**Folding deck chair: product brief**

**Who and why**
- Garden, terrace and beach users want a low reclining chair with a cloth seat. They carry it in one hand and store it flat.
- Retailers want many printed cloths on one frame. The print is chosen after the frame is finished, and a worn cloth can be changed without harming the frame.

**Use**
- At least three settings, with the back 30° to 55° from the floor.
- Cloth at least 380 mm wide.
- The loaded cloth stays 120 mm or more off the ground.
- One adult sets it without tools, using no more than 50 N to free the support.
- Lifting or jolting the back must not let the chair drop.

**Size and mass**
- Folded: at most 1,450 x 650 x 70 mm, over everything.
- At most 4.5 kg.

**Loads**
- Sitter of 110 kg.
- Static seat test of 1,600 N; to be tested to EN 581 for outdoor seating.

**Environment**
- Sun, showers, damp air and sand. Stored dry in winter.
- Stands on decking, paving, grass or sand.

**Business**
- 20,000 chairs a year.
- Factory cost at most €18, for a shop price near €49.

**Maker**
- A mid-sized furniture factory with a sewing room, metal tube bending and welding, a lacquer line, panel and solid-wood machining, and assembly benches. Regular suppliers provide castings, pressings, extrusions, plastic mouldings, plated parts and standard hardware.

The designer's answer:

**What the sitter does to the frame**

The test load of 1,600 N governs, as 110 kg is only 1,080 N. Two positions matter. Someone sitting down puts the whole load on the front bar. Someone leaning back moves it behind the point where the frames cross; I take 100 mm.

**Three frames in one plane**

Two long frames cross as an X, with cloth hung from the top of one to the front of the other. Something must hold the X open. Toothed hinges at the crossing would save a frame, but they must hold up to 227 N m a side, with the load on the front bar in the flattest setting. On teeth at 25 mm radius that is 9.1 kN, too much to anchor cheaply in a slim rail. A U-shaped prop does the same work with at most 670 N a side, because it acts 293 mm or more from the crossing.

Three frames stacked on one another, each 36 mm deep, would fold to 108 mm, over the 70 mm limit. So they nest: seat frame inside, back frame round it, prop outside. Each rail is 20 mm thick with 2 mm between frames, so nesting takes 128 mm of the 580 mm width. That leaves 452 mm for a 430 mm sling.

The prop's dowel crosses the whole chair, so it can lie flat only beyond an end of the back frame. The prop pivots 440 mm above the crossing and the back rail ends at 825 mm. A reach of 428 mm parks the dowel at 868 mm, clear of the rail. Parking it past the feet would need a reach of over 830 mm.

**Beech, in one strip size**

The frame holds nearly 8 m of members. In 20 x 1.5 mm steel tube that is 5.5 kg, over the limit before any cloth. Aluminium would be light enough, but needs formed corners and separate notch parts. The cost aim favours beech planed to one 36 x 20 mm section for every rail, arm and crossbar.

The seat rail is weakest at its front notch, where 26 mm of depth remains (Z = 20 x 26² / 6 = 2,253 mm³). With the sitter leaning back in the upright setting, each rear foot carries 319 N at 341 mm from the notch: 109 N m, or 48 MPa. Clear dry beech breaks at 105 to 120 MPa, but soaked beech near 65 MPa. A 32 mm rail would see 68 MPa, so it can't be shallower.

The back rail is worst at the crossing. With the load on the front bar in the flattest setting, each front foot pushes up 750 N at 302 mm, giving 53 MPa. The two rails are evenly matched.

**Notches and hooks**

Three notches at 119 mm pitch set the back at about 47°, 41° and 34°. Each is 10 mm deep, with a 10.5 mm radius for the 20 mm dowel and a 35° flank in front so that it slides in and out. Notches 15 mm deep would hold the dowel better, but the rail would see 74 MPa, too much for soaked beech.

Retention therefore comes from a separate nylon strip on each seat rail, with a hook curling over each notch. The hook's mouth is 19.2 mm, so the dowel must spring it by 0.8 mm. The strip stands 1 mm back from the notch, so the wood carries the sitter and the nylon only stops escape. Moulding suits 40,000 strips a year, and a strip alike on both faces needs one mould for left and right.

**Pivots that let wood swell**

With the load on the front bar, the main rivets carry it plus 1.34 kN of prop thrust, about 1.45 kN each. A 6 mm shank sees 51 MPa in shear. A bolt and nut could be overtightened or work loose. A shoulder rivet sets its own grip, and its hollow tail clinches a washer against the shoulder. The grip is 39.0 mm over 38.1 mm of wood and spacer, which leaves 0.9 mm for swelling. The tail sits in a recess, so the frames fold past it.

**Cloth on last**

Folded, the sling's bars lie 1,037 mm apart, so the cloth must reach slightly further; about 1,050 mm is allowed. In the flattest setting, with the load at the cloth's lowest point, its two legs hang 58° from vertical, so the pull is 1,600 / (2 cos 58°), or 1.5 kN.

The bars lie flat, with their 36 mm side nearly in line with that pull. The cloth wraps three quarters round each bar. At a friction coefficient of 0.35 this leaves about a fifth of the pull for nine staples, some 32 N each. Staples can be drawn and the cloth replaced, so prints stay open until the end.

**How the pieces are made**

- Rails and arms are sawn from planed strip, then routed and drilled from the inner face. Blind mortises and bores leave 5.5 and 4.5 mm of wood beneath them.
- Crossbars are tenoned lying flat. Tenons as wide as the bar need only two cheeks cut, and square shoulders set the frame width. Small drilled reliefs in the mortise corners clear the square tenons.
- The dowel is round stock with turned ends.
- Hook strips are injection moulded, with the tool opening across their thickness.
- Rivets are cold headed and zinc plated.
- The polyester sling is a laser-cut rectangle, with edges sealed by the cut and bound with tape.

Washers, screws, brads, staples and tape are bought in standard sizes, and the strap ready sewn to its rings. Joints use water-resistant PVA.

**Order of assembly**

1. Glue the seat frame flat and square, then screw on the hook strips.
2. Glue the back frame and the prop separately. Pin each dowel end with a brad.
3. Slide the back frame over the seat frame, insert spacers, and rivet.
4. Lay the prop round both and rivet it. Screw the strap to its right arm.
5. Bind the sling, wrap its ends and staple them.
6. Try every notch, check for rocking, fold and strap shut.

**Check against the brief**

- **Folded size:** met. 1,293 x 592 x 67 mm, against 1,450 x 650 x 70 mm, over rivet heads, hooks and the closed strap, with the slack cloth tucked in; the wood alone is 36 mm thick.
- **Mass:** 4.0 to 4.1 kg by calculation, against 4.5 kg; to be weighed. Beech is 5.33 litres at 0.7 kg/l, or 3.7 kg; cloth, nylon and steel add the rest. Beech over 0.77 kg/l would be too heavy, so the strip must be bought to a density limit.
- **Settings:** met. Three, from 34° to 47°, within 30° to 55°, set by hand without tools.
- **Cloth width:** met, 430 mm against 380 mm.
- **Ground clearance:** 206 mm in the flattest setting with unstretched cloth. To be tested, since cloth stretches and the rails may sag about 20 mm.
- **110 kg, 1,600 N and EN 581:** to be tested. By calculation the rails hold at the stated load positions, and the rivets in shear; the rivets' bending is still to be worked out. The front bar lies flat: 1,600 N spread along it gives 1,600 x 452 / 8 / 2,400 = 38 MPa, but at its middle 75 MPa, too much for soaked beech. That bar must be thicker, unless the cloth is shown to spread the load. Reserve is small at the front notch: 62 MPa if the load sits 200 mm behind the crossing. Damp or knotty wood reduces it further, so rails need straight, clear grain. A 32 mm strip would see 88 MPa there, too much for a chair left in showers; the 36 mm strip costs about 0.4 kg and 4 mm of folded thickness more. Beech soaked through breaks near 65 MPa, so a wetted rail must still be loaded until it breaks. The sling also twists its bars' tenons, and a glued sample needs proof loading. In the upright setting the front bar's centre lies only 17 mm behind the front feet, so forward tipping needs testing too. Seating is commonly tried with 600 N set 60 mm in from the front edge, here some 60 mm behind the feet, and a 20 N pull forwards, here about 390 mm up. That is 36 N m holding the chair against 8 N m tipping it, so the feet can stay where they are.
- **Release force:** estimated at 9 to 32 N for a pair of hooks; to be tested. A 19 mm mouth moulded 0.4 mm too narrow could need 58 N in dry nylon, over the 50 N allowed. The mouth is therefore 19.2 mm and moulded to within 0.2 mm, for 58 x 1.0 / 1.4 = 41 N at worst with a true 20 mm dowel; the loosest hooks, still 0.6 mm too narrow for the dowel, need the jolt test. A dowel 0.3 mm thicker, from turning or damp, could need 54 N, so it needs a size tolerance and a seal, or the hooks must be softer.
- **No drop when lifted or jolted:** hooks cover every notch; to be tested.
- **Weather:** to be tested. Raw or lightly oiled beech and zinc plate suit showers and dry storage, not a winter outdoors. Test the cloth and hooks in sun too, and the pivots with sand; the nylon should be a UV-stabilised grade. Soaked rails can swell by more than the rivets' 0.9 mm (2.5%) and bind, so a soaking trial must set that float.
- **Ground:** to be tested. The 20 mm wide rail ends suit decking and paving, but may sink into sand or wet grass; if so, they need broader feet.
- **Late print and replaceable cloth:** met; the cloth goes on last and its staples can be drawn.
- **Cost:** not costed; the parts and labour must be priced against €18 before release. One strip section, one hook mould and riveted pivots serve it.

Left loose, the folded frames would swing open and nip the hand that carries them. A 15 mm strap therefore goes round all three rails on the right, between the hooks and the rear seat bar, and is buckled through a pair of rings. The rails measure 64 x 36 mm together, or 200 mm round; the strap reaches 265 mm from its screw, which leaves enough to thread and pull. The screw only keeps it on the prop arm, where it hangs while the chair is in use. Both arms have the pilot hole, so that they stay alike.

design.py (build123d, millimetres) builds the pieces and their assembly, and ends with product, the parts list, where each made piece names the folder of its shop programs. Its other words: bodies: what moves as one, the first standing still; joins: how the copies of a body hold; joints: a tree, each at 0 in the pose drawn; after: joints that move first; holds_by: the pair that keeps a setting, or hand, or load; lifted: off the floor for this move; stops: copies that meet at the end of a range; followers: pushed along until they touch; order: each copy with the way it comes from, and how far; show: about six seconds of the product at work; set: formed after fitting; prop: only held or worked on; slings: cloth or cord fast to two bodies; seat: steadied by a rider; in_place: wound, tied or threaded where it sits; limbs: a latch, tab or flap that bends as part of its piece; carries: the load of its use; yearly: how many are made in a year; spec: the ratings, loads, sizes and flows of such a product.

FILE: design.py
"""Folding beech deck chair: seat frame, back frame and prop on four rivets, with a cloth sling."""
from itertools import pairwise
from math import acos, asin, atan2, degrees, radians, sin, sqrt

from build123d import *

WIDTH = 580

# Planed beech strip, for rails, arms and crossbars
DEPTH, THICK = 36, 20
RAIL_EDGE_R, BAR_EDGE_R = 2, 4
END_R = 20
END_SET = 40  # from an end to its crossbar, dowel or prop rivet

# Lengths, from the main pivot
BACK_FOOT, BACK_TOP, PROP_PIVOT = -385, 825, 440
SEAT_FRONT, SEAT_REAR = -292, 698
PROP_REACH = 428  # from the prop rivet to the dowel
DOWEL_D = 20

# Glued joints: tenons as wide as their bars, and a pinned spigot on each end of the dowel
MORTISE_W, TENON_L = 10, 14
RELIEF_D, RELIEF_SET = 3, 1  # drilled on each mortise corner's diagonal, so far inside both walls: clears the square tenon and spares the cheeks
SPIGOT_D, SPIGOT_L, SPIGOT_CHAMFER = 18, 15, 1
TENON_PLAY, SPIGOT_PLAY, GLUE_ROOM = 0.2, 0.1, 0.5  # for glue, on the width and under the end
BRAD_D, BRAD_L, BRAD_SET = 1.4, 30, 6  # through arm and spigot, so far from the shoulder

# Notches, kept shallow because the seat rail bends most at the front one
NOTCH_FIRST, NOTCH_PITCH, NOTCH_COUNT = 309, 119, 3
NOTCH_R, NOTCH_DEPTH, FLANK_ANGLE = 10.5, 10, 35

# Hook strip, the same on both faces; x from a notch's centre, y from the rail's centre line
STRIP_T, STRIP_BOTTOM, STRIP_REAR, STRIP_CORNER_R = 2.5, -10, 36, 2
STRIP_FRONT = -14
STRIP_RELIEF = 1  # the strip stands back from the notch, so that the wood carries the dowel
HOOK_W, RIM, DRAFT = 7.5, 1.2, 1
HOOK_INNER_R, HOOK_INNER_Y, HOOK_OUTER_R, HOOK_OUTER_AT = 17.5, 25, 31, (-2, 16)
HOOK_TIP_R, HOOK_FOOT_R = 3, 6
HOOK_POCKET_FROM, HOOK_RIBS = -13, (-8, -3)
HOOK_SNAP = 0.8  # the mouth, from the flank's top to the bead, is so much narrower than the dowel; moulded to within 0.2
LIP_T, LIP_W, LIP_END = 2, 10.5, 62
SCREW_X, SCREW_Y = 24, 6
SCREW_HEAD_D, SCREW_HEAD_H = 5.5, 2.4
SCREW_HOLE, SCREW_SLOT = 3.1, 5  # the outer screws stand in slots, as nylon swells and wood keeps its length
SCREW_D, SCREW_L, PILOT_D, PILOT_DEPTH = 2.9, 16, 2.1, 15  # pan-head screw that cuts its own thread

# Pivots: a 6 mm shoulder rivet, whose hollow tail clinches its washer on the shoulder and leaves the wood free
RIVET_D, PIVOT_HOLE = 6, 6.5
HEAD_D, HEAD_RIM, DOME_D, HEAD_H = 15, 1.2, 9, 2.5
ROLL_D, ROLL_H, TAIL_BORE = 8, 1, 3.2
TAIL_D, TAIL_DEPTH = 5, 2.5
SPACER_BORE, SPACER_D, SPACER_T = 6.4, 18, 1.6  # ISO 7093 M6
WASHER_BORE, WASHER_D, WASHER_T = 5.3, 15, 1.2  # ISO 7093 M5
RECESS_D, RECESS_DEPTH = 16, 3.5  # sinks washer and tail, so that the frames fold past them
FRAME_GAP = 2
END_FLOAT = 0.9  # room for the wood to swell

# Sling of polyester; each end is wrapped round its bar, turned under and stapled; its sag is two arcs
SLING_W, CLOTH = 430, 0.5
TAPE_W, TAPE_T = 20, 0.3
SAG_LOW, SAG_LOW_R = 70, 480  # corner of the lower arc, along the seat rail from the main pivot
SAG_HIGH, SAG_HIGH_R = (400, 240), 800  # corner of the upper arc, behind and above the main pivot
WRAP_EASE, WRAP_R = 6, 7  # the unloaded cloth stands off its bar; the ease is taken up when the chair folds flat
TURN_UNDER, FOLD_R = 10, 0.75
STAPLE_W, STAPLE_L, STAPLE_WIRE = 12.8, 12, (0.95, 0.65)  # series 80
STAPLE_PITCH, STAPLE_COUNT = 48, 9

# Strap that keeps the folded frames shut: it hangs from a screw on the right prop arm, and goes round all three rails
STRAP_W, STRAP_T, STRAP_L = 15, 1.5, 265  # length from the screw to the free end
STRAP_AT = 171  # from the prop rivet; folded, this lies between the hook strip and the rear seat bar
STRAP_FOLD = 7  # the end is doubled so far to both sides of the screw, round its rings
RING_L, RING_W, RING_WIRE, RING_SET = 13, 21, 2.5, 4

# Inner faces of the three frames, from the chair's middle
PROP_SIDE = WIDTH / 2 - THICK
BACK_SIDE = PROP_SIDE - FRAME_GAP - THICK
SEAT_SIDE = BACK_SIDE - FRAME_GAP - THICK
GRIP = 2 * THICK + SPACER_T - RECESS_DEPTH + END_FLOAT
MORTISE_L = DEPTH + TENON_PLAY
RELIEFS = [(u * (MORTISE_L / 2 - RELIEF_SET), v * (MORTISE_W / 2 - RELIEF_SET)) for u in (-1, 1) for v in (-1, 1)]
BACK_BARS = (BACK_FOOT + END_SET, BACK_TOP - END_SET)
SEAT_BARS = (SEAT_FRONT + END_SET, SEAT_REAR - END_SET)
NOTCHES = [NOTCH_FIRST + k * NOTCH_PITCH for k in range(NOTCH_COUNT)]
NOTCH_Y = DEPTH / 2 - NOTCH_DEPTH + NOTCH_R
SCREWS = [(x + SCREW_X, SCREW_Y) for x in NOTCHES]
STRIPS = [way * (SEAT_SIDE - STRIP_T / 2) for way in (-1, 1)]
HOOK_WALL = NOTCH_R + STRIP_RELIEF
LAY = TAPE_T + CLOTH / 2  # from a bar to the middle of the cloth on it
END_RISE = END_R - sqrt(END_R**2 - (DEPTH / 2) ** 2)


def polar(length, angle):
    return Vector(length, 0).rotate(Axis.Z, angle)


def heading(v):
    return degrees(atan2(v.Y, v.X))


def triangle(dowel):
    """Angles of the back to the seat and of the prop to the back, with the dowel at this place on the seat rail."""
    back = heading(dowel) + degrees(acos((PROP_PIVOT**2 + dowel.length**2 - PROP_REACH**2) / (2 * PROP_PIVOT * dowel.length)))
    return back, heading(dowel - polar(PROP_PIVOT, back)) - back


def seated(notch):
    """The dowel's centre where the prop presses it into a notch."""
    centre = Vector(notch, NOTCH_Y)
    return centre + polar(NOTCH_R - DOWEL_D / 2, sum(triangle(centre)))


# The chair stands on its four rail ends, with the dowel in the middle notch
OPENING, PROP_ANGLE = triangle(seated(NOTCHES[1]))
FRONT_FOOT = polar(BACK_FOOT + END_R, OPENING)
REAR_FOOT = Vector(SEAT_REAR - END_RISE, -DEPTH / 2)
STANCE = REAR_FOOT - FRONT_FOOT
SEAT_ANGLE = -heading(STANCE) - degrees(asin(END_R / STANCE.length))
PIVOT_HEIGHT = -REAR_FOOT.rotate(Axis.Z, SEAT_ANGLE).Y
SIDE = Pos(0, 0, PIVOT_HEIGHT) * Rot(90, 0, 0)
SEAT = SIDE * Rot(0, 0, SEAT_ANGLE)
BACK = SEAT * Rot(0, 0, OPENING)
PROP = BACK * Pos(PROP_PIVOT, 0) * Rot(0, 0, PROP_ANGLE)


def rail_blank(start, end):
    """Strip along x with eased edges and arched ends; its inner face is z = 0, the wood lies below."""
    with BuildPart() as blank:
        with BuildSketch(Plane.YZ.offset(start)):
            with Locations((0, -THICK / 2)):
                RectangleRounded(DEPTH, THICK, RAIL_EDGE_R)
        extrude(amount=end - start)
        with BuildSketch():
            with Locations(((start + end) / 2, 0)):
                SlotOverall(end - start, 2 * END_R)
        extrude(amount=-THICK, mode=Mode.INTERSECT)
    return blank.part


def mortises(places):
    with BuildPart() as cutter:
        with BuildSketch():
            with Locations(*[(x, 0) for x in places]):
                Rectangle(MORTISE_L, MORTISE_W)
                with Locations(*RELIEFS):
                    Circle(RELIEF_D / 2)
        extrude(amount=-(TENON_L + GLUE_ROOM))
    return cutter.part


def notch_corners(relief=0.0):
    """A notch's outline, from the top of its sloping flank round its bottom and up its rear wall, past the rail's edge."""
    r, centre = NOTCH_R + relief, Vector(0, NOTCH_Y)
    foot = centre + polar(r, -90 - FLANK_ANGLE)
    mouth = foot + polar((DEPTH / 2 - foot.Y) / sin(radians(FLANK_ANGLE)), 180 - FLANK_ANGLE)
    return mouth, foot, centre + Vector(r, 0), centre + Vector(r, r)


def notch_face(relief=0.0):
    mouth, foot, rear, top = notch_corners(relief)
    with BuildSketch() as notch:
        with BuildLine():
            Polyline(rear, top, mouth, foot)
            RadiusArc(foot, rear, -(NOTCH_R + relief))
        make_face()
    return notch.sketch


def make_back_rail():
    with BuildPart() as rail:
        add(rail_blank(BACK_FOOT, BACK_TOP))
        add(mortises(BACK_BARS), mode=Mode.SUBTRACT)
        Hole(PIVOT_HOLE / 2)
        with Locations((PROP_PIVOT, 0)):
            CounterBoreHole(PIVOT_HOLE / 2, RECESS_D / 2, RECESS_DEPTH)
    return rail.part


def make_right_seat_rail():
    with BuildPart() as rail:
        add(rail_blank(SEAT_FRONT, SEAT_REAR))
        add(mortises(SEAT_BARS), mode=Mode.SUBTRACT)
        CounterBoreHole(PIVOT_HOLE / 2, RECESS_D / 2, RECESS_DEPTH)
        with BuildSketch():
            with Locations(*[(x, 0) for x in NOTCHES]):
                add(notch_face())
        extrude(amount=-THICK, mode=Mode.SUBTRACT)
        with Locations(*SCREWS):
            Hole(PILOT_D / 2, PILOT_DEPTH)
    return rail.part


def make_left_seat_rail():
    return mirror(make_right_seat_rail(), Plane.XZ)


def make_prop_arm():
    with BuildPart() as arm:
        add(rail_blank(-END_SET, PROP_REACH + END_SET))
        Hole(PIVOT_HOLE / 2)
        with Locations((PROP_REACH, 0)):
            Hole(SPIGOT_D / 2, SPIGOT_L + GLUE_ROOM)
        with Locations((STRAP_AT, 0)):
            Hole(PILOT_D / 2)
    return arm.part


def crossbar(side):
    """Bar along z, with its shoulders at +-side and a tenon on each end."""
    with BuildPart() as bar:
        with BuildSketch():
            RectangleRounded(DEPTH, THICK, BAR_EDGE_R)
        extrude(amount=side, both=True)
        with BuildSketch():
            Rectangle(DEPTH, MORTISE_W - TENON_PLAY)
        extrude(amount=side + TENON_L, both=True)
    return bar.part


def make_back_bar():
    return crossbar(BACK_SIDE)


def make_seat_bar():
    return crossbar(SEAT_SIDE)


def make_dowel():
    with BuildPart() as dowel:
        Cylinder((SPIGOT_D - SPIGOT_PLAY) / 2, 2 * (PROP_SIDE + SPIGOT_L))
        chamfer(dowel.edges().filter_by(GeomType.CIRCLE), SPIGOT_CHAMFER)
        Cylinder(DOWEL_D / 2, 2 * PROP_SIDE)
    return dowel.part


def horn(front, inset=0.0):
    """What lies between the hook's two arcs, above the rail and behind x = front."""
    with BuildSketch() as hook:
        with Locations(HOOK_OUTER_AT):
            Circle(HOOK_OUTER_R - inset)
        with Locations((HOOK_WALL - HOOK_INNER_R, 0)):
            SlotCenterToCenter(2 * HOOK_INNER_Y, 2 * (HOOK_INNER_R + inset), rotation=90, mode=Mode.SUBTRACT)
        with Locations((front, DEPTH / 2 + inset)):
            Rectangle(2 * HOOK_OUTER_R, HOOK_OUTER_R, align=Align.MIN, mode=Mode.INTERSECT)
    return hook.sketch


def lip(end):
    """The ledge behind a notch that rests on the rail's top edge."""
    with BuildSketch() as ledge:
        with Locations((HOOK_WALL, DEPTH / 2)):
            Rectangle(end - HOOK_WALL, LIP_T, align=Align.MIN)
    return ledge.sketch


def bead_centre():
    """The bead at a hook's tip hangs over the flank's top, and lower than the crown."""
    return notch_corners()[0] + Vector(0, DOWEL_D - HOOK_SNAP + HOOK_TIP_R)


def hook_on_lip(end):
    """A horn with its bead, on its lip."""
    tip = bead_centre()
    with BuildSketch() as hook:
        add([horn(tip.X), lip(end)])
        with Locations(tip):
            Circle(HOOK_TIP_R)
        on_lip = hook.vertices().filter_by(lambda v: abs(v.Y - DEPTH / 2 - LIP_T) < 1e-6)
        fillet(on_lip.sort_by(Axis.X)[-2], HOOK_FOOT_R)
    return hook.sketch


def make_hook_strip():
    notches = [Pos(x, 0) for x in NOTCHES]
    ends = [LIP_END] * (NOTCH_COUNT - 1) + [STRIP_REAR]
    hooks = [place * hook_on_lip(end) for place, end in zip(notches, ends)]
    with BuildSketch() as pocket:
        add(horn(HOOK_POCKET_FROM, RIM))
        split(bisect_by=Plane.XZ.offset(-DEPTH / 2 - LIP_T), keep=Keep.BOTTOM)
        with Locations(*[(x, 0) for x in HOOK_RIBS]):
            Rectangle(RIM, 4 * DEPTH, mode=Mode.SUBTRACT)
        fillet(pocket.vertices(), RIM / 3)
        with Locations(bead_centre()):
            Circle(HOOK_TIP_R - RIM)
    with BuildPart() as strip:
        with BuildSketch() as web:
            with Locations((NOTCHES[0] + STRIP_FRONT, STRIP_BOTTOM)):
                Rectangle(NOTCHES[-1] - NOTCHES[0] + STRIP_REAR - STRIP_FRONT, DEPTH / 2 - STRIP_BOTTOM, align=Align.MIN)
            fillet(web.vertices().group_by(Axis.Y)[0], STRIP_CORNER_R)
            with Locations(*notches):
                add(notch_face(STRIP_RELIEF), mode=Mode.SUBTRACT)
            add(hooks)
            with Locations(*SCREWS[1:-1]):
                Circle(SCREW_HOLE / 2, mode=Mode.SUBTRACT)
            with Locations(SCREWS[0], SCREWS[-1]):
                SlotOverall(SCREW_SLOT, SCREW_HOLE, mode=Mode.SUBTRACT)
        extrude(amount=STRIP_T / 2)
        with BuildSketch(Plane.XY.offset(STRIP_T / 2)):
            add(hooks)
        extrude(amount=(HOOK_W - STRIP_T) / 2, taper=DRAFT)
        with BuildSketch(Plane.XY.offset(HOOK_W / 2)):
            with Locations(*notches):
                add(pocket.sketch)
        extrude(amount=-(HOOK_W - STRIP_T) / 2, taper=DRAFT, mode=Mode.SUBTRACT)
        with BuildSketch(Plane.XY.offset(STRIP_T / 2)):
            add([place * lip(end) for place, end in zip(notches, ends)])
        extrude(amount=(LIP_W - STRIP_T) / 2, taper=DRAFT)
        mirror(about=Plane.XY)
    return strip.part


def make_rivet():
    """As set: the head bears on z = 0, and the hollow tail is rolled over its washer."""
    shank, tail, bore, roll, end = RIVET_D / 2, TAIL_D / 2, TAIL_BORE / 2, ROLL_D / 2, -GRIP - WASHER_T
    with BuildPart() as rivet:
        with BuildSketch(Plane.XZ):
            with BuildLine():
                Polyline((bore, end), (bore, end + TAIL_DEPTH), (0, end + TAIL_DEPTH), (0, HEAD_H))
                TangentArc((0, HEAD_H), (DOME_D / 2, HEAD_RIM), tangent=(1, 0))
                Polyline((DOME_D / 2, HEAD_RIM), (HEAD_D / 2, HEAD_RIM), (HEAD_D / 2, 0), (shank, 0), (shank, -GRIP), (tail, -GRIP), (tail, end), (roll, end))
                SagittaArc((roll, end), (bore, end), ROLL_H)
            make_face()
        revolve(axis=Axis.Z)
    return rivet.part


def washer(bore, outside, thickness):
    with BuildPart() as ring:
        with BuildSketch():
            Circle(outside / 2)
            Circle(bore / 2, mode=Mode.SUBTRACT)
        extrude(amount=thickness)
    return ring.part


def make_spacer_washer():
    return washer(SPACER_BORE, SPACER_D, SPACER_T)


def make_tail_washer():
    return washer(WASHER_BORE, WASHER_D, WASHER_T)


def make_brad():
    """Headless brad, driven flush with z = 0."""
    with BuildPart() as brad:
        Cylinder(BRAD_D / 2, BRAD_L, align=(Align.CENTER, Align.CENTER, Align.MAX))
        chamfer(brad.edges().sort_by(Axis.Z)[0], BRAD_D / 3)
    return brad.part


def make_staple():
    """Its crown lies along x and bears on z = 0."""
    wide, thin = STAPLE_WIRE
    with BuildPart() as staple:
        with BuildSketch(Plane.XZ):
            with Locations((0, thin)):
                Rectangle(STAPLE_W, STAPLE_L, align=(Align.CENTER, Align.MAX))
            Rectangle(STAPLE_W - 2 * thin, STAPLE_L, align=(Align.CENTER, Align.MAX), mode=Mode.SUBTRACT)
        extrude(amount=wide / 2, both=True)
    return staple.part


def make_screw():
    """Pan-head screw, bearing on z = 0."""
    with BuildPart() as screw:
        with BuildSketch(Plane.XZ):
            r, head = SCREW_D / 2, SCREW_HEAD_D / 2
            Polygon((0, -SCREW_L), (r, SCREW_D - SCREW_L), (r, 0), (head, 0), (head, SCREW_HEAD_H), (0, SCREW_HEAD_H), align=None)
        revolve(axis=Axis.Z)
        fillet(screw.edges().sort_by(Axis.Z)[-1], SCREW_HEAD_H / 2)
    return screw.part


def make_strap():
    """Webbing with a pair of rings as its buckle, lying on z = 0; its screw stands at the origin, its free end lies along x."""
    with BuildPart() as strap:
        for end, layers in ((STRAP_L, 1), (STRAP_FOLD, 2)):
            with BuildSketch():
                with Locations((-STRAP_FOLD, 0)):
                    Rectangle(STRAP_FOLD + end, STRAP_W, align=(Align.MIN, Align.CENTER))
                Circle(SCREW_HOLE / 2, mode=Mode.SUBTRACT)
            extrude(amount=layers * STRAP_T)
        with BuildSketch():
            with Locations((-RING_SET - RING_L / 2, 0)):
                RectangleRounded(RING_L, RING_W, 2 * RING_WIRE)
                RectangleRounded(RING_L - 2 * RING_WIRE, RING_W - 2 * RING_WIRE, RING_WIRE, mode=Mode.SUBTRACT)
        extrude(amount=2 * RING_WIRE)
    return strap.part


def wrap(angle, x, out):
    """Corners of the cloth with their radii: over a crossbar, round it, and up its inner edge to the fold."""
    w, t, tight = DEPTH / 2 + LAY, THICK / 2 + LAY, BAR_EDGE_R + LAY
    doubled = -w - 2 * FOLD_R
    corners = (-w, t), (w + WRAP_EASE, t), (w + WRAP_EASE, -t), (doubled, -t), (doubled, TURN_UNDER / 2)
    return [(Vector(x + out * u, v).rotate(Axis.Z, angle), r) for (u, v), r in zip(corners, (tight, WRAP_R, WRAP_R, tight, 0))]


def sling_line():
    """The cloth's middle line, from the knee end to the head end."""
    low = Vector(SAG_LOW, THICK / 2 + LAY).rotate(Axis.Z, SEAT_ANGLE)
    knee = wrap(SEAT_ANGLE, SEAT_BARS[0], -1)[1:]  # the cloth leaves the knee bar in line with its top face
    head = wrap(SEAT_ANGLE + OPENING, BACK_BARS[1], 1)
    points, radii = zip(*reversed(knee), (low, SAG_LOW_R), (Vector(SAG_HIGH), SAG_HIGH_R), *head)
    with BuildLine() as line:
        FilletPolyline(*points, radius=radii[1:-1])
        for end, before, turn in ((points[0], points[1], 180), (points[-1], points[-2], -180)):
            fold = JernArc(end, end - before, FOLD_R, turn)
            PolarLine(fold @ 1, TURN_UNDER, direction=fold % 1)
    return line.wire()


def across(line):
    """The plane square to the start of a line; its x runs across the chair."""
    return Plane(line @ 0, x_dir=(0, 0, 1), z_dir=line % 0)


def make_sling():
    line = sling_line()
    with BuildPart() as sling:
        with BuildSketch(across(line)):
            Rectangle(SLING_W, CLOTH)
        sweep(path=line)
    return sling.part


def make_binding(side):
    """The tape along the sling's right (-1) or left (1) edge."""
    line = sling_line()
    with BuildPart() as tape:
        with BuildSketch(across(line)):
            with Locations((side * (SLING_W / 2 + TAPE_T - TAPE_W / 4), 0)):
                Rectangle(TAPE_W / 2, 2 * LAY)
            Rectangle(SLING_W, CLOTH, mode=Mode.SUBTRACT)
        sweep(path=line)
    return tape.part


def staple_row(frame, x, out):
    """Places on the doubled cloth along a crossbar's inner edge."""
    edge = frame * Pos(x - out * (DEPTH / 2 + LAY + 2 * FOLD_R + CLOTH / 2), 0) * Rot(0, -90 * out, 0)
    return [edge * place for place in GridLocations(STAPLE_PITCH, 0, STAPLE_COUNT, 1)]


def both_sides(frame, y):
    """Places at y to the right and to the left of the middle, with z pointing inward."""
    return [frame * Rot(turn, 0, 0) * Pos(0, 0, -y) for turn in (0, 180)]


def pose(dowel):
    """Joint values that bring the dowel to this place on the seat rail."""
    back, prop = triangle(dowel)
    return {"recline": back - OPENING, "prop": prop - PROP_ANGLE}


def way_out(notch):
    """Places of the dowel as it leaves a notch: up the flank, under the bead and onto the rail's top edge."""
    mouth, foot = (Vector(notch, 0) + p for p in notch_corners()[:2])
    r = DOWEL_D / 2 + 0.05
    off_flank = polar(r, 90 - FLANK_ANGLE)
    return [seated(notch), foot + off_flank, mouth + off_flank, mouth + polar(r, 90 - FLANK_ANGLE / 2), mouth + Vector(0, r), mouth + Vector(-DOWEL_D, r)]

if __name__ == "__main__":
    back_rail, prop_arm, back_bar, seat_bar = make_back_rail(), make_prop_arm(), make_back_bar(), make_seat_bar()
    hook_strip, rivet, spacer_washer, tail_washer = make_hook_strip(), make_rivet(), make_spacer_washer(), make_tail_washer()
    screw, brad, staple = make_screw(), make_brad(), make_staple()
    right, left = both_sides(SEAT, SEAT_SIDE)
    pivots = both_sides(BACK, BACK_SIDE) + both_sides(PROP, PROP_SIDE)  # on the inner face of the outer member
    strap_place = pivots[2] * Pos(STRAP_AT, 0, -THICK) * Rot(180, 0, 0)  # on the right prop arm's outer face
    assembly = Compound(children=[
        right * make_right_seat_rail(),  # Right seat rail-1
        left * make_left_seat_rail(),  # Left seat rail-1
        *[SEAT * Pos(x, 0) * seat_bar for x in SEAT_BARS],  # Seat bar
        *[SEAT * Pos(0, 0, z) * hook_strip for z in STRIPS],  # Hook strip
        *[place * screw for place in [side for at in SCREWS for side in both_sides(SEAT * Pos(at), SEAT_SIDE - STRIP_T)] + [strap_place * Pos(0, 0, 2 * STRAP_T)]],  # Screw
        *[place * back_rail for place in both_sides(BACK, BACK_SIDE)],  # Back rail
        *[BACK * Pos(x, 0) * back_bar for x in BACK_BARS],  # Back bar
        *[place * prop_arm for place in both_sides(PROP, PROP_SIDE)],  # Prop arm
        PROP * Pos(PROP_REACH, 0) * make_dowel(),  # Dowel-1
        *[PROP * Pos(PROP_REACH, -DEPTH / 2, way * (PROP_SIDE + BRAD_SET)) * Rot(90, 0, 0) * brad for way in (-1, 1)],  # Brad
        *[place * Pos(0, 0, -THICK) * Rot(180, 0, 0) * rivet for place in pivots],  # Rivet
        *[place * spacer_washer for place in pivots],  # Spacer washer
        *[place * Pos(0, 0, GRIP - THICK) * tail_washer for place in pivots],  # Tail washer
        strap_place * make_strap(),  # Strap-1
        SIDE * make_sling(),  # Sling-1
        SIDE * make_binding(-1),  # Right binding-1
        SIDE * make_binding(1),  # Left binding-1
        *[place * staple for place in staple_row(SEAT, SEAT_BARS[0], -1) + staple_row(BACK, BACK_BARS[1], 1)],  # Staple
    ])

RIGHT, LEFT = [0, 1, 0], [0, -1, 0]
ZINC = {"material": "mild steel S235", "finish": "zinc steel"}
YELLOW = {"material": "fabric", "finish": "#f9c623 fabric"}
BINDING = {"bought": f"woven polyester binding tape {TAPE_W} mm", **YELLOW}
CLOTHS = ["Sling-1", "Right binding-1", "Left binding-1"]
KNEE_STAPLES, HEAD_STAPLES = ([f"Staple-{first + k}" for k in range(STAPLE_COUNT)] for first in (1, 1 + STAPLE_COUNT))
RAISED = 18  # with the back raised so far, the dowel swings clear of all hooks
SPREAD = 30  # the frames are opened so far to set the chair up
# Opened right over, the foot bar meets the underside of the seat rails
OVERTURNED = 180 - OPENING - degrees(asin((DEPTH + THICK) / 2 / (-BACK_BARS[0] - DEPTH / 2 + BAR_EDGE_R)))
PROP_DOWN = -degrees(asin((polar(PROP_PIVOT, OPENING + RAISED).Y - (DEPTH + DOWEL_D) / 2) / PROP_REACH)) - OPENING - RAISED - PROP_ANGLE
FRONT, MIDDLE = ([pose(p) for p in way_out(notch)] for notch in NOTCHES[:2])
PROP_OVER = 289  # swung right over the head bar, the dowel lies in the sling
# Each hook springs up about its root as the dowel passes under its bead
HOOK_ROOT, HOOK_LIFT = Vector(18, 30), 2
HOOKS = [(f"hook {n}.{k}", f"Hook strip-{n}", x, z) for n, z in enumerate(STRIPS, 1) for k, x in enumerate(NOTCHES, 1)]
REARWARD, UPWARD, UP_BACK = SEAT.x_axis.direction, SEAT.y_axis.direction, BACK.x_axis.direction
PROP_WAY = [REARWARD * (b - a).X + UPWARD * (b - a).Y for a, b in pairwise(way_out(NOTCHES[1]))] + [UPWARD * 2 * DEPTH, REARWARD * 2 * PROP_REACH]

product = {
    "name": "Folding deck chair",
    "yearly": 20000,

    "pieces": {
        "Right seat rail": {"folder": "right_seat_rail", "material": "beech", "finish": "beech"},
        "Left seat rail": {"folder": "left_seat_rail", "material": "beech", "finish": "beech"},
        "Seat bar": {"folder": "seat_bar", "material": "beech", "finish": "beech"},
        "Back rail": {"folder": "back_rail", "material": "beech", "finish": "beech"},
        "Back bar": {"folder": "back_bar", "material": "beech", "finish": "beech"},
        "Prop arm": {"folder": "prop_arm", "material": "beech", "finish": "beech"},
        "Dowel": {"folder": "dowel", "material": "beech", "finish": "beech"},
        "Hook strip": {"folder": "hook_strip", "material": "PA6", "finish": "#dfc39a plastic"},
        "Rivet": {"folder": "rivet", "material": "cold-heading steel C10C", "finish": "zinc steel", "set": True},
        "Sling": {"folder": "sling", **YELLOW},
        "Right binding": BINDING,
        "Left binding": BINDING,
        "Spacer washer": {"bought": f"ISO 7093 washer {SPACER_BORE} x {SPACER_D} x {SPACER_T}", **ZINC},
        "Tail washer": {"bought": f"ISO 7093 washer {WASHER_BORE} x {WASHER_D} x {WASHER_T}", **ZINC},
        "Brad": {"bought": f"brad nail {BRAD_D} x {BRAD_L}", **ZINC},
        "Staple": {"bought": f"upholstery staple {STAPLE_W} x {STAPLE_L}", **ZINC},
        "Screw": {"bought": f"TAPPING {SCREW_D}x{SCREW_L}"},
        "Strap": {"bought": f"polyester strap {STRAP_W} x {STRAP_L} mm with two rings", **YELLOW},
    },
    # Rivets and washers are free to turn in both members; they are listed with the outer one
    "bodies": {
        "seat": ["Right seat rail-1", "Left seat rail-1", "Seat bar-1", "Seat bar-2", "Hook strip-1", "Hook strip-2"],
        "back": ["Back rail-1", "Back rail-2", "Back bar-1", "Back bar-2", *HEAD_STAPLES, *[f"{piece}-{n}" for piece in ("Rivet", "Spacer washer", "Tail washer") for n in (1, 2)]],
        "prop": ["Prop arm-1", "Prop arm-2", "Dowel-1", "Brad-1", "Brad-2", "Strap-1", "Screw-7", *CLOTHS, *[f"{piece}-{n}" for piece in ("Rivet", "Spacer washer", "Tail washer") for n in (3, 4)]],
    },
    "joins": [
        *[[f"Seat bar-{n}", f"{side} seat rail-1", "glue"] for n in (1, 2) for side in ("Right", "Left")],
        *[[f"Back bar-{n}", f"Back rail-{m}", "glue"] for n in (1, 2) for m in (1, 2)],
        *[["Dowel-1", f"Prop arm-{n}", "glue"] for n in (1, 2)],
        *[[f"Rivet-{n}", f"Tail washer-{n}", "stake"] for n in (1, 2, 3, 4)],
        *[[tape, "Sling-1", "sew"] for tape in CLOTHS[1:]],
    ],
    # The dowel, caught in a pair of notches, holds both hinges in each of the three settings
    # The chair is lifted only to fold; to change the notch it stays on the ground and its feet slide
    "joints": [
        {"name": "recline", "type": "hinge", "on": "seat", "moves": "back", "at": SIDE.position, "axis": LEFT,
         "range": [-OPENING, OVERTURNED], "after": {"prop": -PROP_ANGLE}, "lifted": True, "holds_by": ["Dowel-1", "Right seat rail-1"]},
        {"name": "prop", "type": "hinge", "on": "back", "moves": "prop", "at": PROP.position, "axis": LEFT,
         "range": [PROP_DOWN, PROP_OVER], "after": {"recline": RAISED}, "lifted": True, "holds_by": ["Dowel-1", "Right seat rail-1"]},
    ],
    "stops": [
        {"joint": "recline", "at": OVERTURNED, "between": ["Back bar-1", "Right seat rail-1"]},
        {"joint": "prop", "at": PROP_DOWN, "between": ["Dowel-1", "Right seat rail-1"]},
    ],
    "limbs": [{"name": name, "of": strip, "box": [[x - HOOK_OUTER_R, HOOK_ROOT.Y, -HOOK_W], [x + HOOK_OUTER_R, 2 * DEPTH, HOOK_W]],
               "at": (SEAT * Pos(x, 0, z) * Pos(HOOK_ROOT)).position, "axis": RIGHT, "range": [0, HOOK_LIFT]} for name, strip, x, z in HOOKS],
    "followers": [{"joint": name, "between": [name, "Dowel-1"], "toward": -1} for name, *_ in HOOKS],
    "slings": [[cloth, "seat", "back"] for cloth in CLOTHS],
    # The three frames are glued and cramped flat, each by itself; then they are nested and riveted, and the cloth goes on last
    "order": [
        {"put": ["Right seat rail-1"]},
        {"put": ["Seat bar-1", "Seat bar-2"], "from": LEFT, "travel": 30},
        {"put": ["Left seat rail-1"], "from": LEFT, "travel": 30},
        {"put": ["Hook strip-1"], "from": LEFT, "travel": 20},
        {"put": ["Screw-1", "Screw-3", "Screw-5"], "from": LEFT, "travel": 30},
        {"put": ["Hook strip-2"], "from": RIGHT, "travel": 20},
        {"put": ["Screw-2", "Screw-4", "Screw-6"], "from": RIGHT, "travel": 30},
        {"group": "back frame", "steps": [
            {"put": ["Back rail-1"]},
            {"put": ["Back bar-1", "Back bar-2"], "from": LEFT, "travel": 30},
            {"put": ["Back rail-2"], "from": LEFT, "travel": 30}]},
        {"group": "prop frame", "steps": [
            {"put": ["Prop arm-1"]},
            {"put": ["Dowel-1"], "from": LEFT, "travel": 30},
            {"put": ["Prop arm-2"], "from": LEFT, "travel": 30},
            {"put": ["Brad-1", "Brad-2"], "from": -PROP.y_axis.direction, "travel": 40}]},
        {"put": ["@back frame"], "from": -REARWARD, "travel": 700},
        {"put": ["Spacer washer-1", "Spacer washer-2"], "from": [0, 0, 1], "travel": 50},
        {"put": ["Tail washer-1"], "from": LEFT, "travel": 10},
        {"put": ["Rivet-1"], "from": RIGHT, "travel": 60},
        {"put": ["Tail washer-2"], "from": RIGHT, "travel": 10},
        {"put": ["Rivet-2"], "from": LEFT, "travel": 60},
        {"put": ["@prop frame"], "path": PROP_WAY},
        {"put": ["Spacer washer-3", "Spacer washer-4"], "from": [-1, 0, 0], "travel": 50},
        {"put": ["Tail washer-3"], "from": LEFT, "travel": 10},
        {"put": ["Rivet-3"], "from": RIGHT, "travel": 60},
        {"put": ["Tail washer-4"], "from": RIGHT, "travel": 10},
        {"put": ["Rivet-4"], "from": LEFT, "travel": 60},
        {"put": ["Strap-1"], "from": RIGHT, "travel": 20},
        {"put": ["Screw-7"], "from": RIGHT, "travel": 30},
        {"group": "cloth", "steps": [{"put": ["Sling-1"]}, {"put": ["Right binding-1"], "from": RIGHT, "travel": 20}, {"put": ["Left binding-1"], "from": LEFT, "travel": 20}]},
        {"put": ["@cloth"], "in_place": "wound"},
        {"put": KNEE_STAPLES, "from": REARWARD, "travel": 15},
        {"put": HEAD_STAPLES, "from": -UP_BACK, "travel": 15},
    ],
    "show": [
        *[{"move": move, "seconds": 0.12} for move in MIDDLE[1:]],
        {"move": {"recline": RAISED}, "seconds": 0.4},
        {"move": {"prop": FRONT[-1]["prop"]}, "seconds": 0.3},
        *[{"move": move, "seconds": 0.12} for move in FRONT[::-1]],
        {"move": FRONT[0], "seconds": 0.4},
        *[{"move": move, "seconds": 0.12} for move in FRONT[1:]],
        {"move": {"recline": RAISED}, "seconds": 0.2},
        {"move": {"prop": -PROP_ANGLE}, "seconds": 0.7},
        {"move": {"recline": -OPENING}, "seconds": 0.9},
        {"move": {"recline": SPREAD}, "seconds": 0.9},
        {"move": {"prop": MIDDLE[-1]["prop"]}, "seconds": 0.7},
        {"move": MIDDLE[-1], "seconds": 0.4},
        *[{"move": move, "seconds": 0.12} for move in MIDDLE[-2::-1]],
    ],
    "carries": [{"on": ["Sling-1"], "newtons": 1080}],
    "spec": {"size": [None, WIDTH + HEAD_H + 2 * STRAP_T + SCREW_HEAD_H, None], "grams": 4050},
}
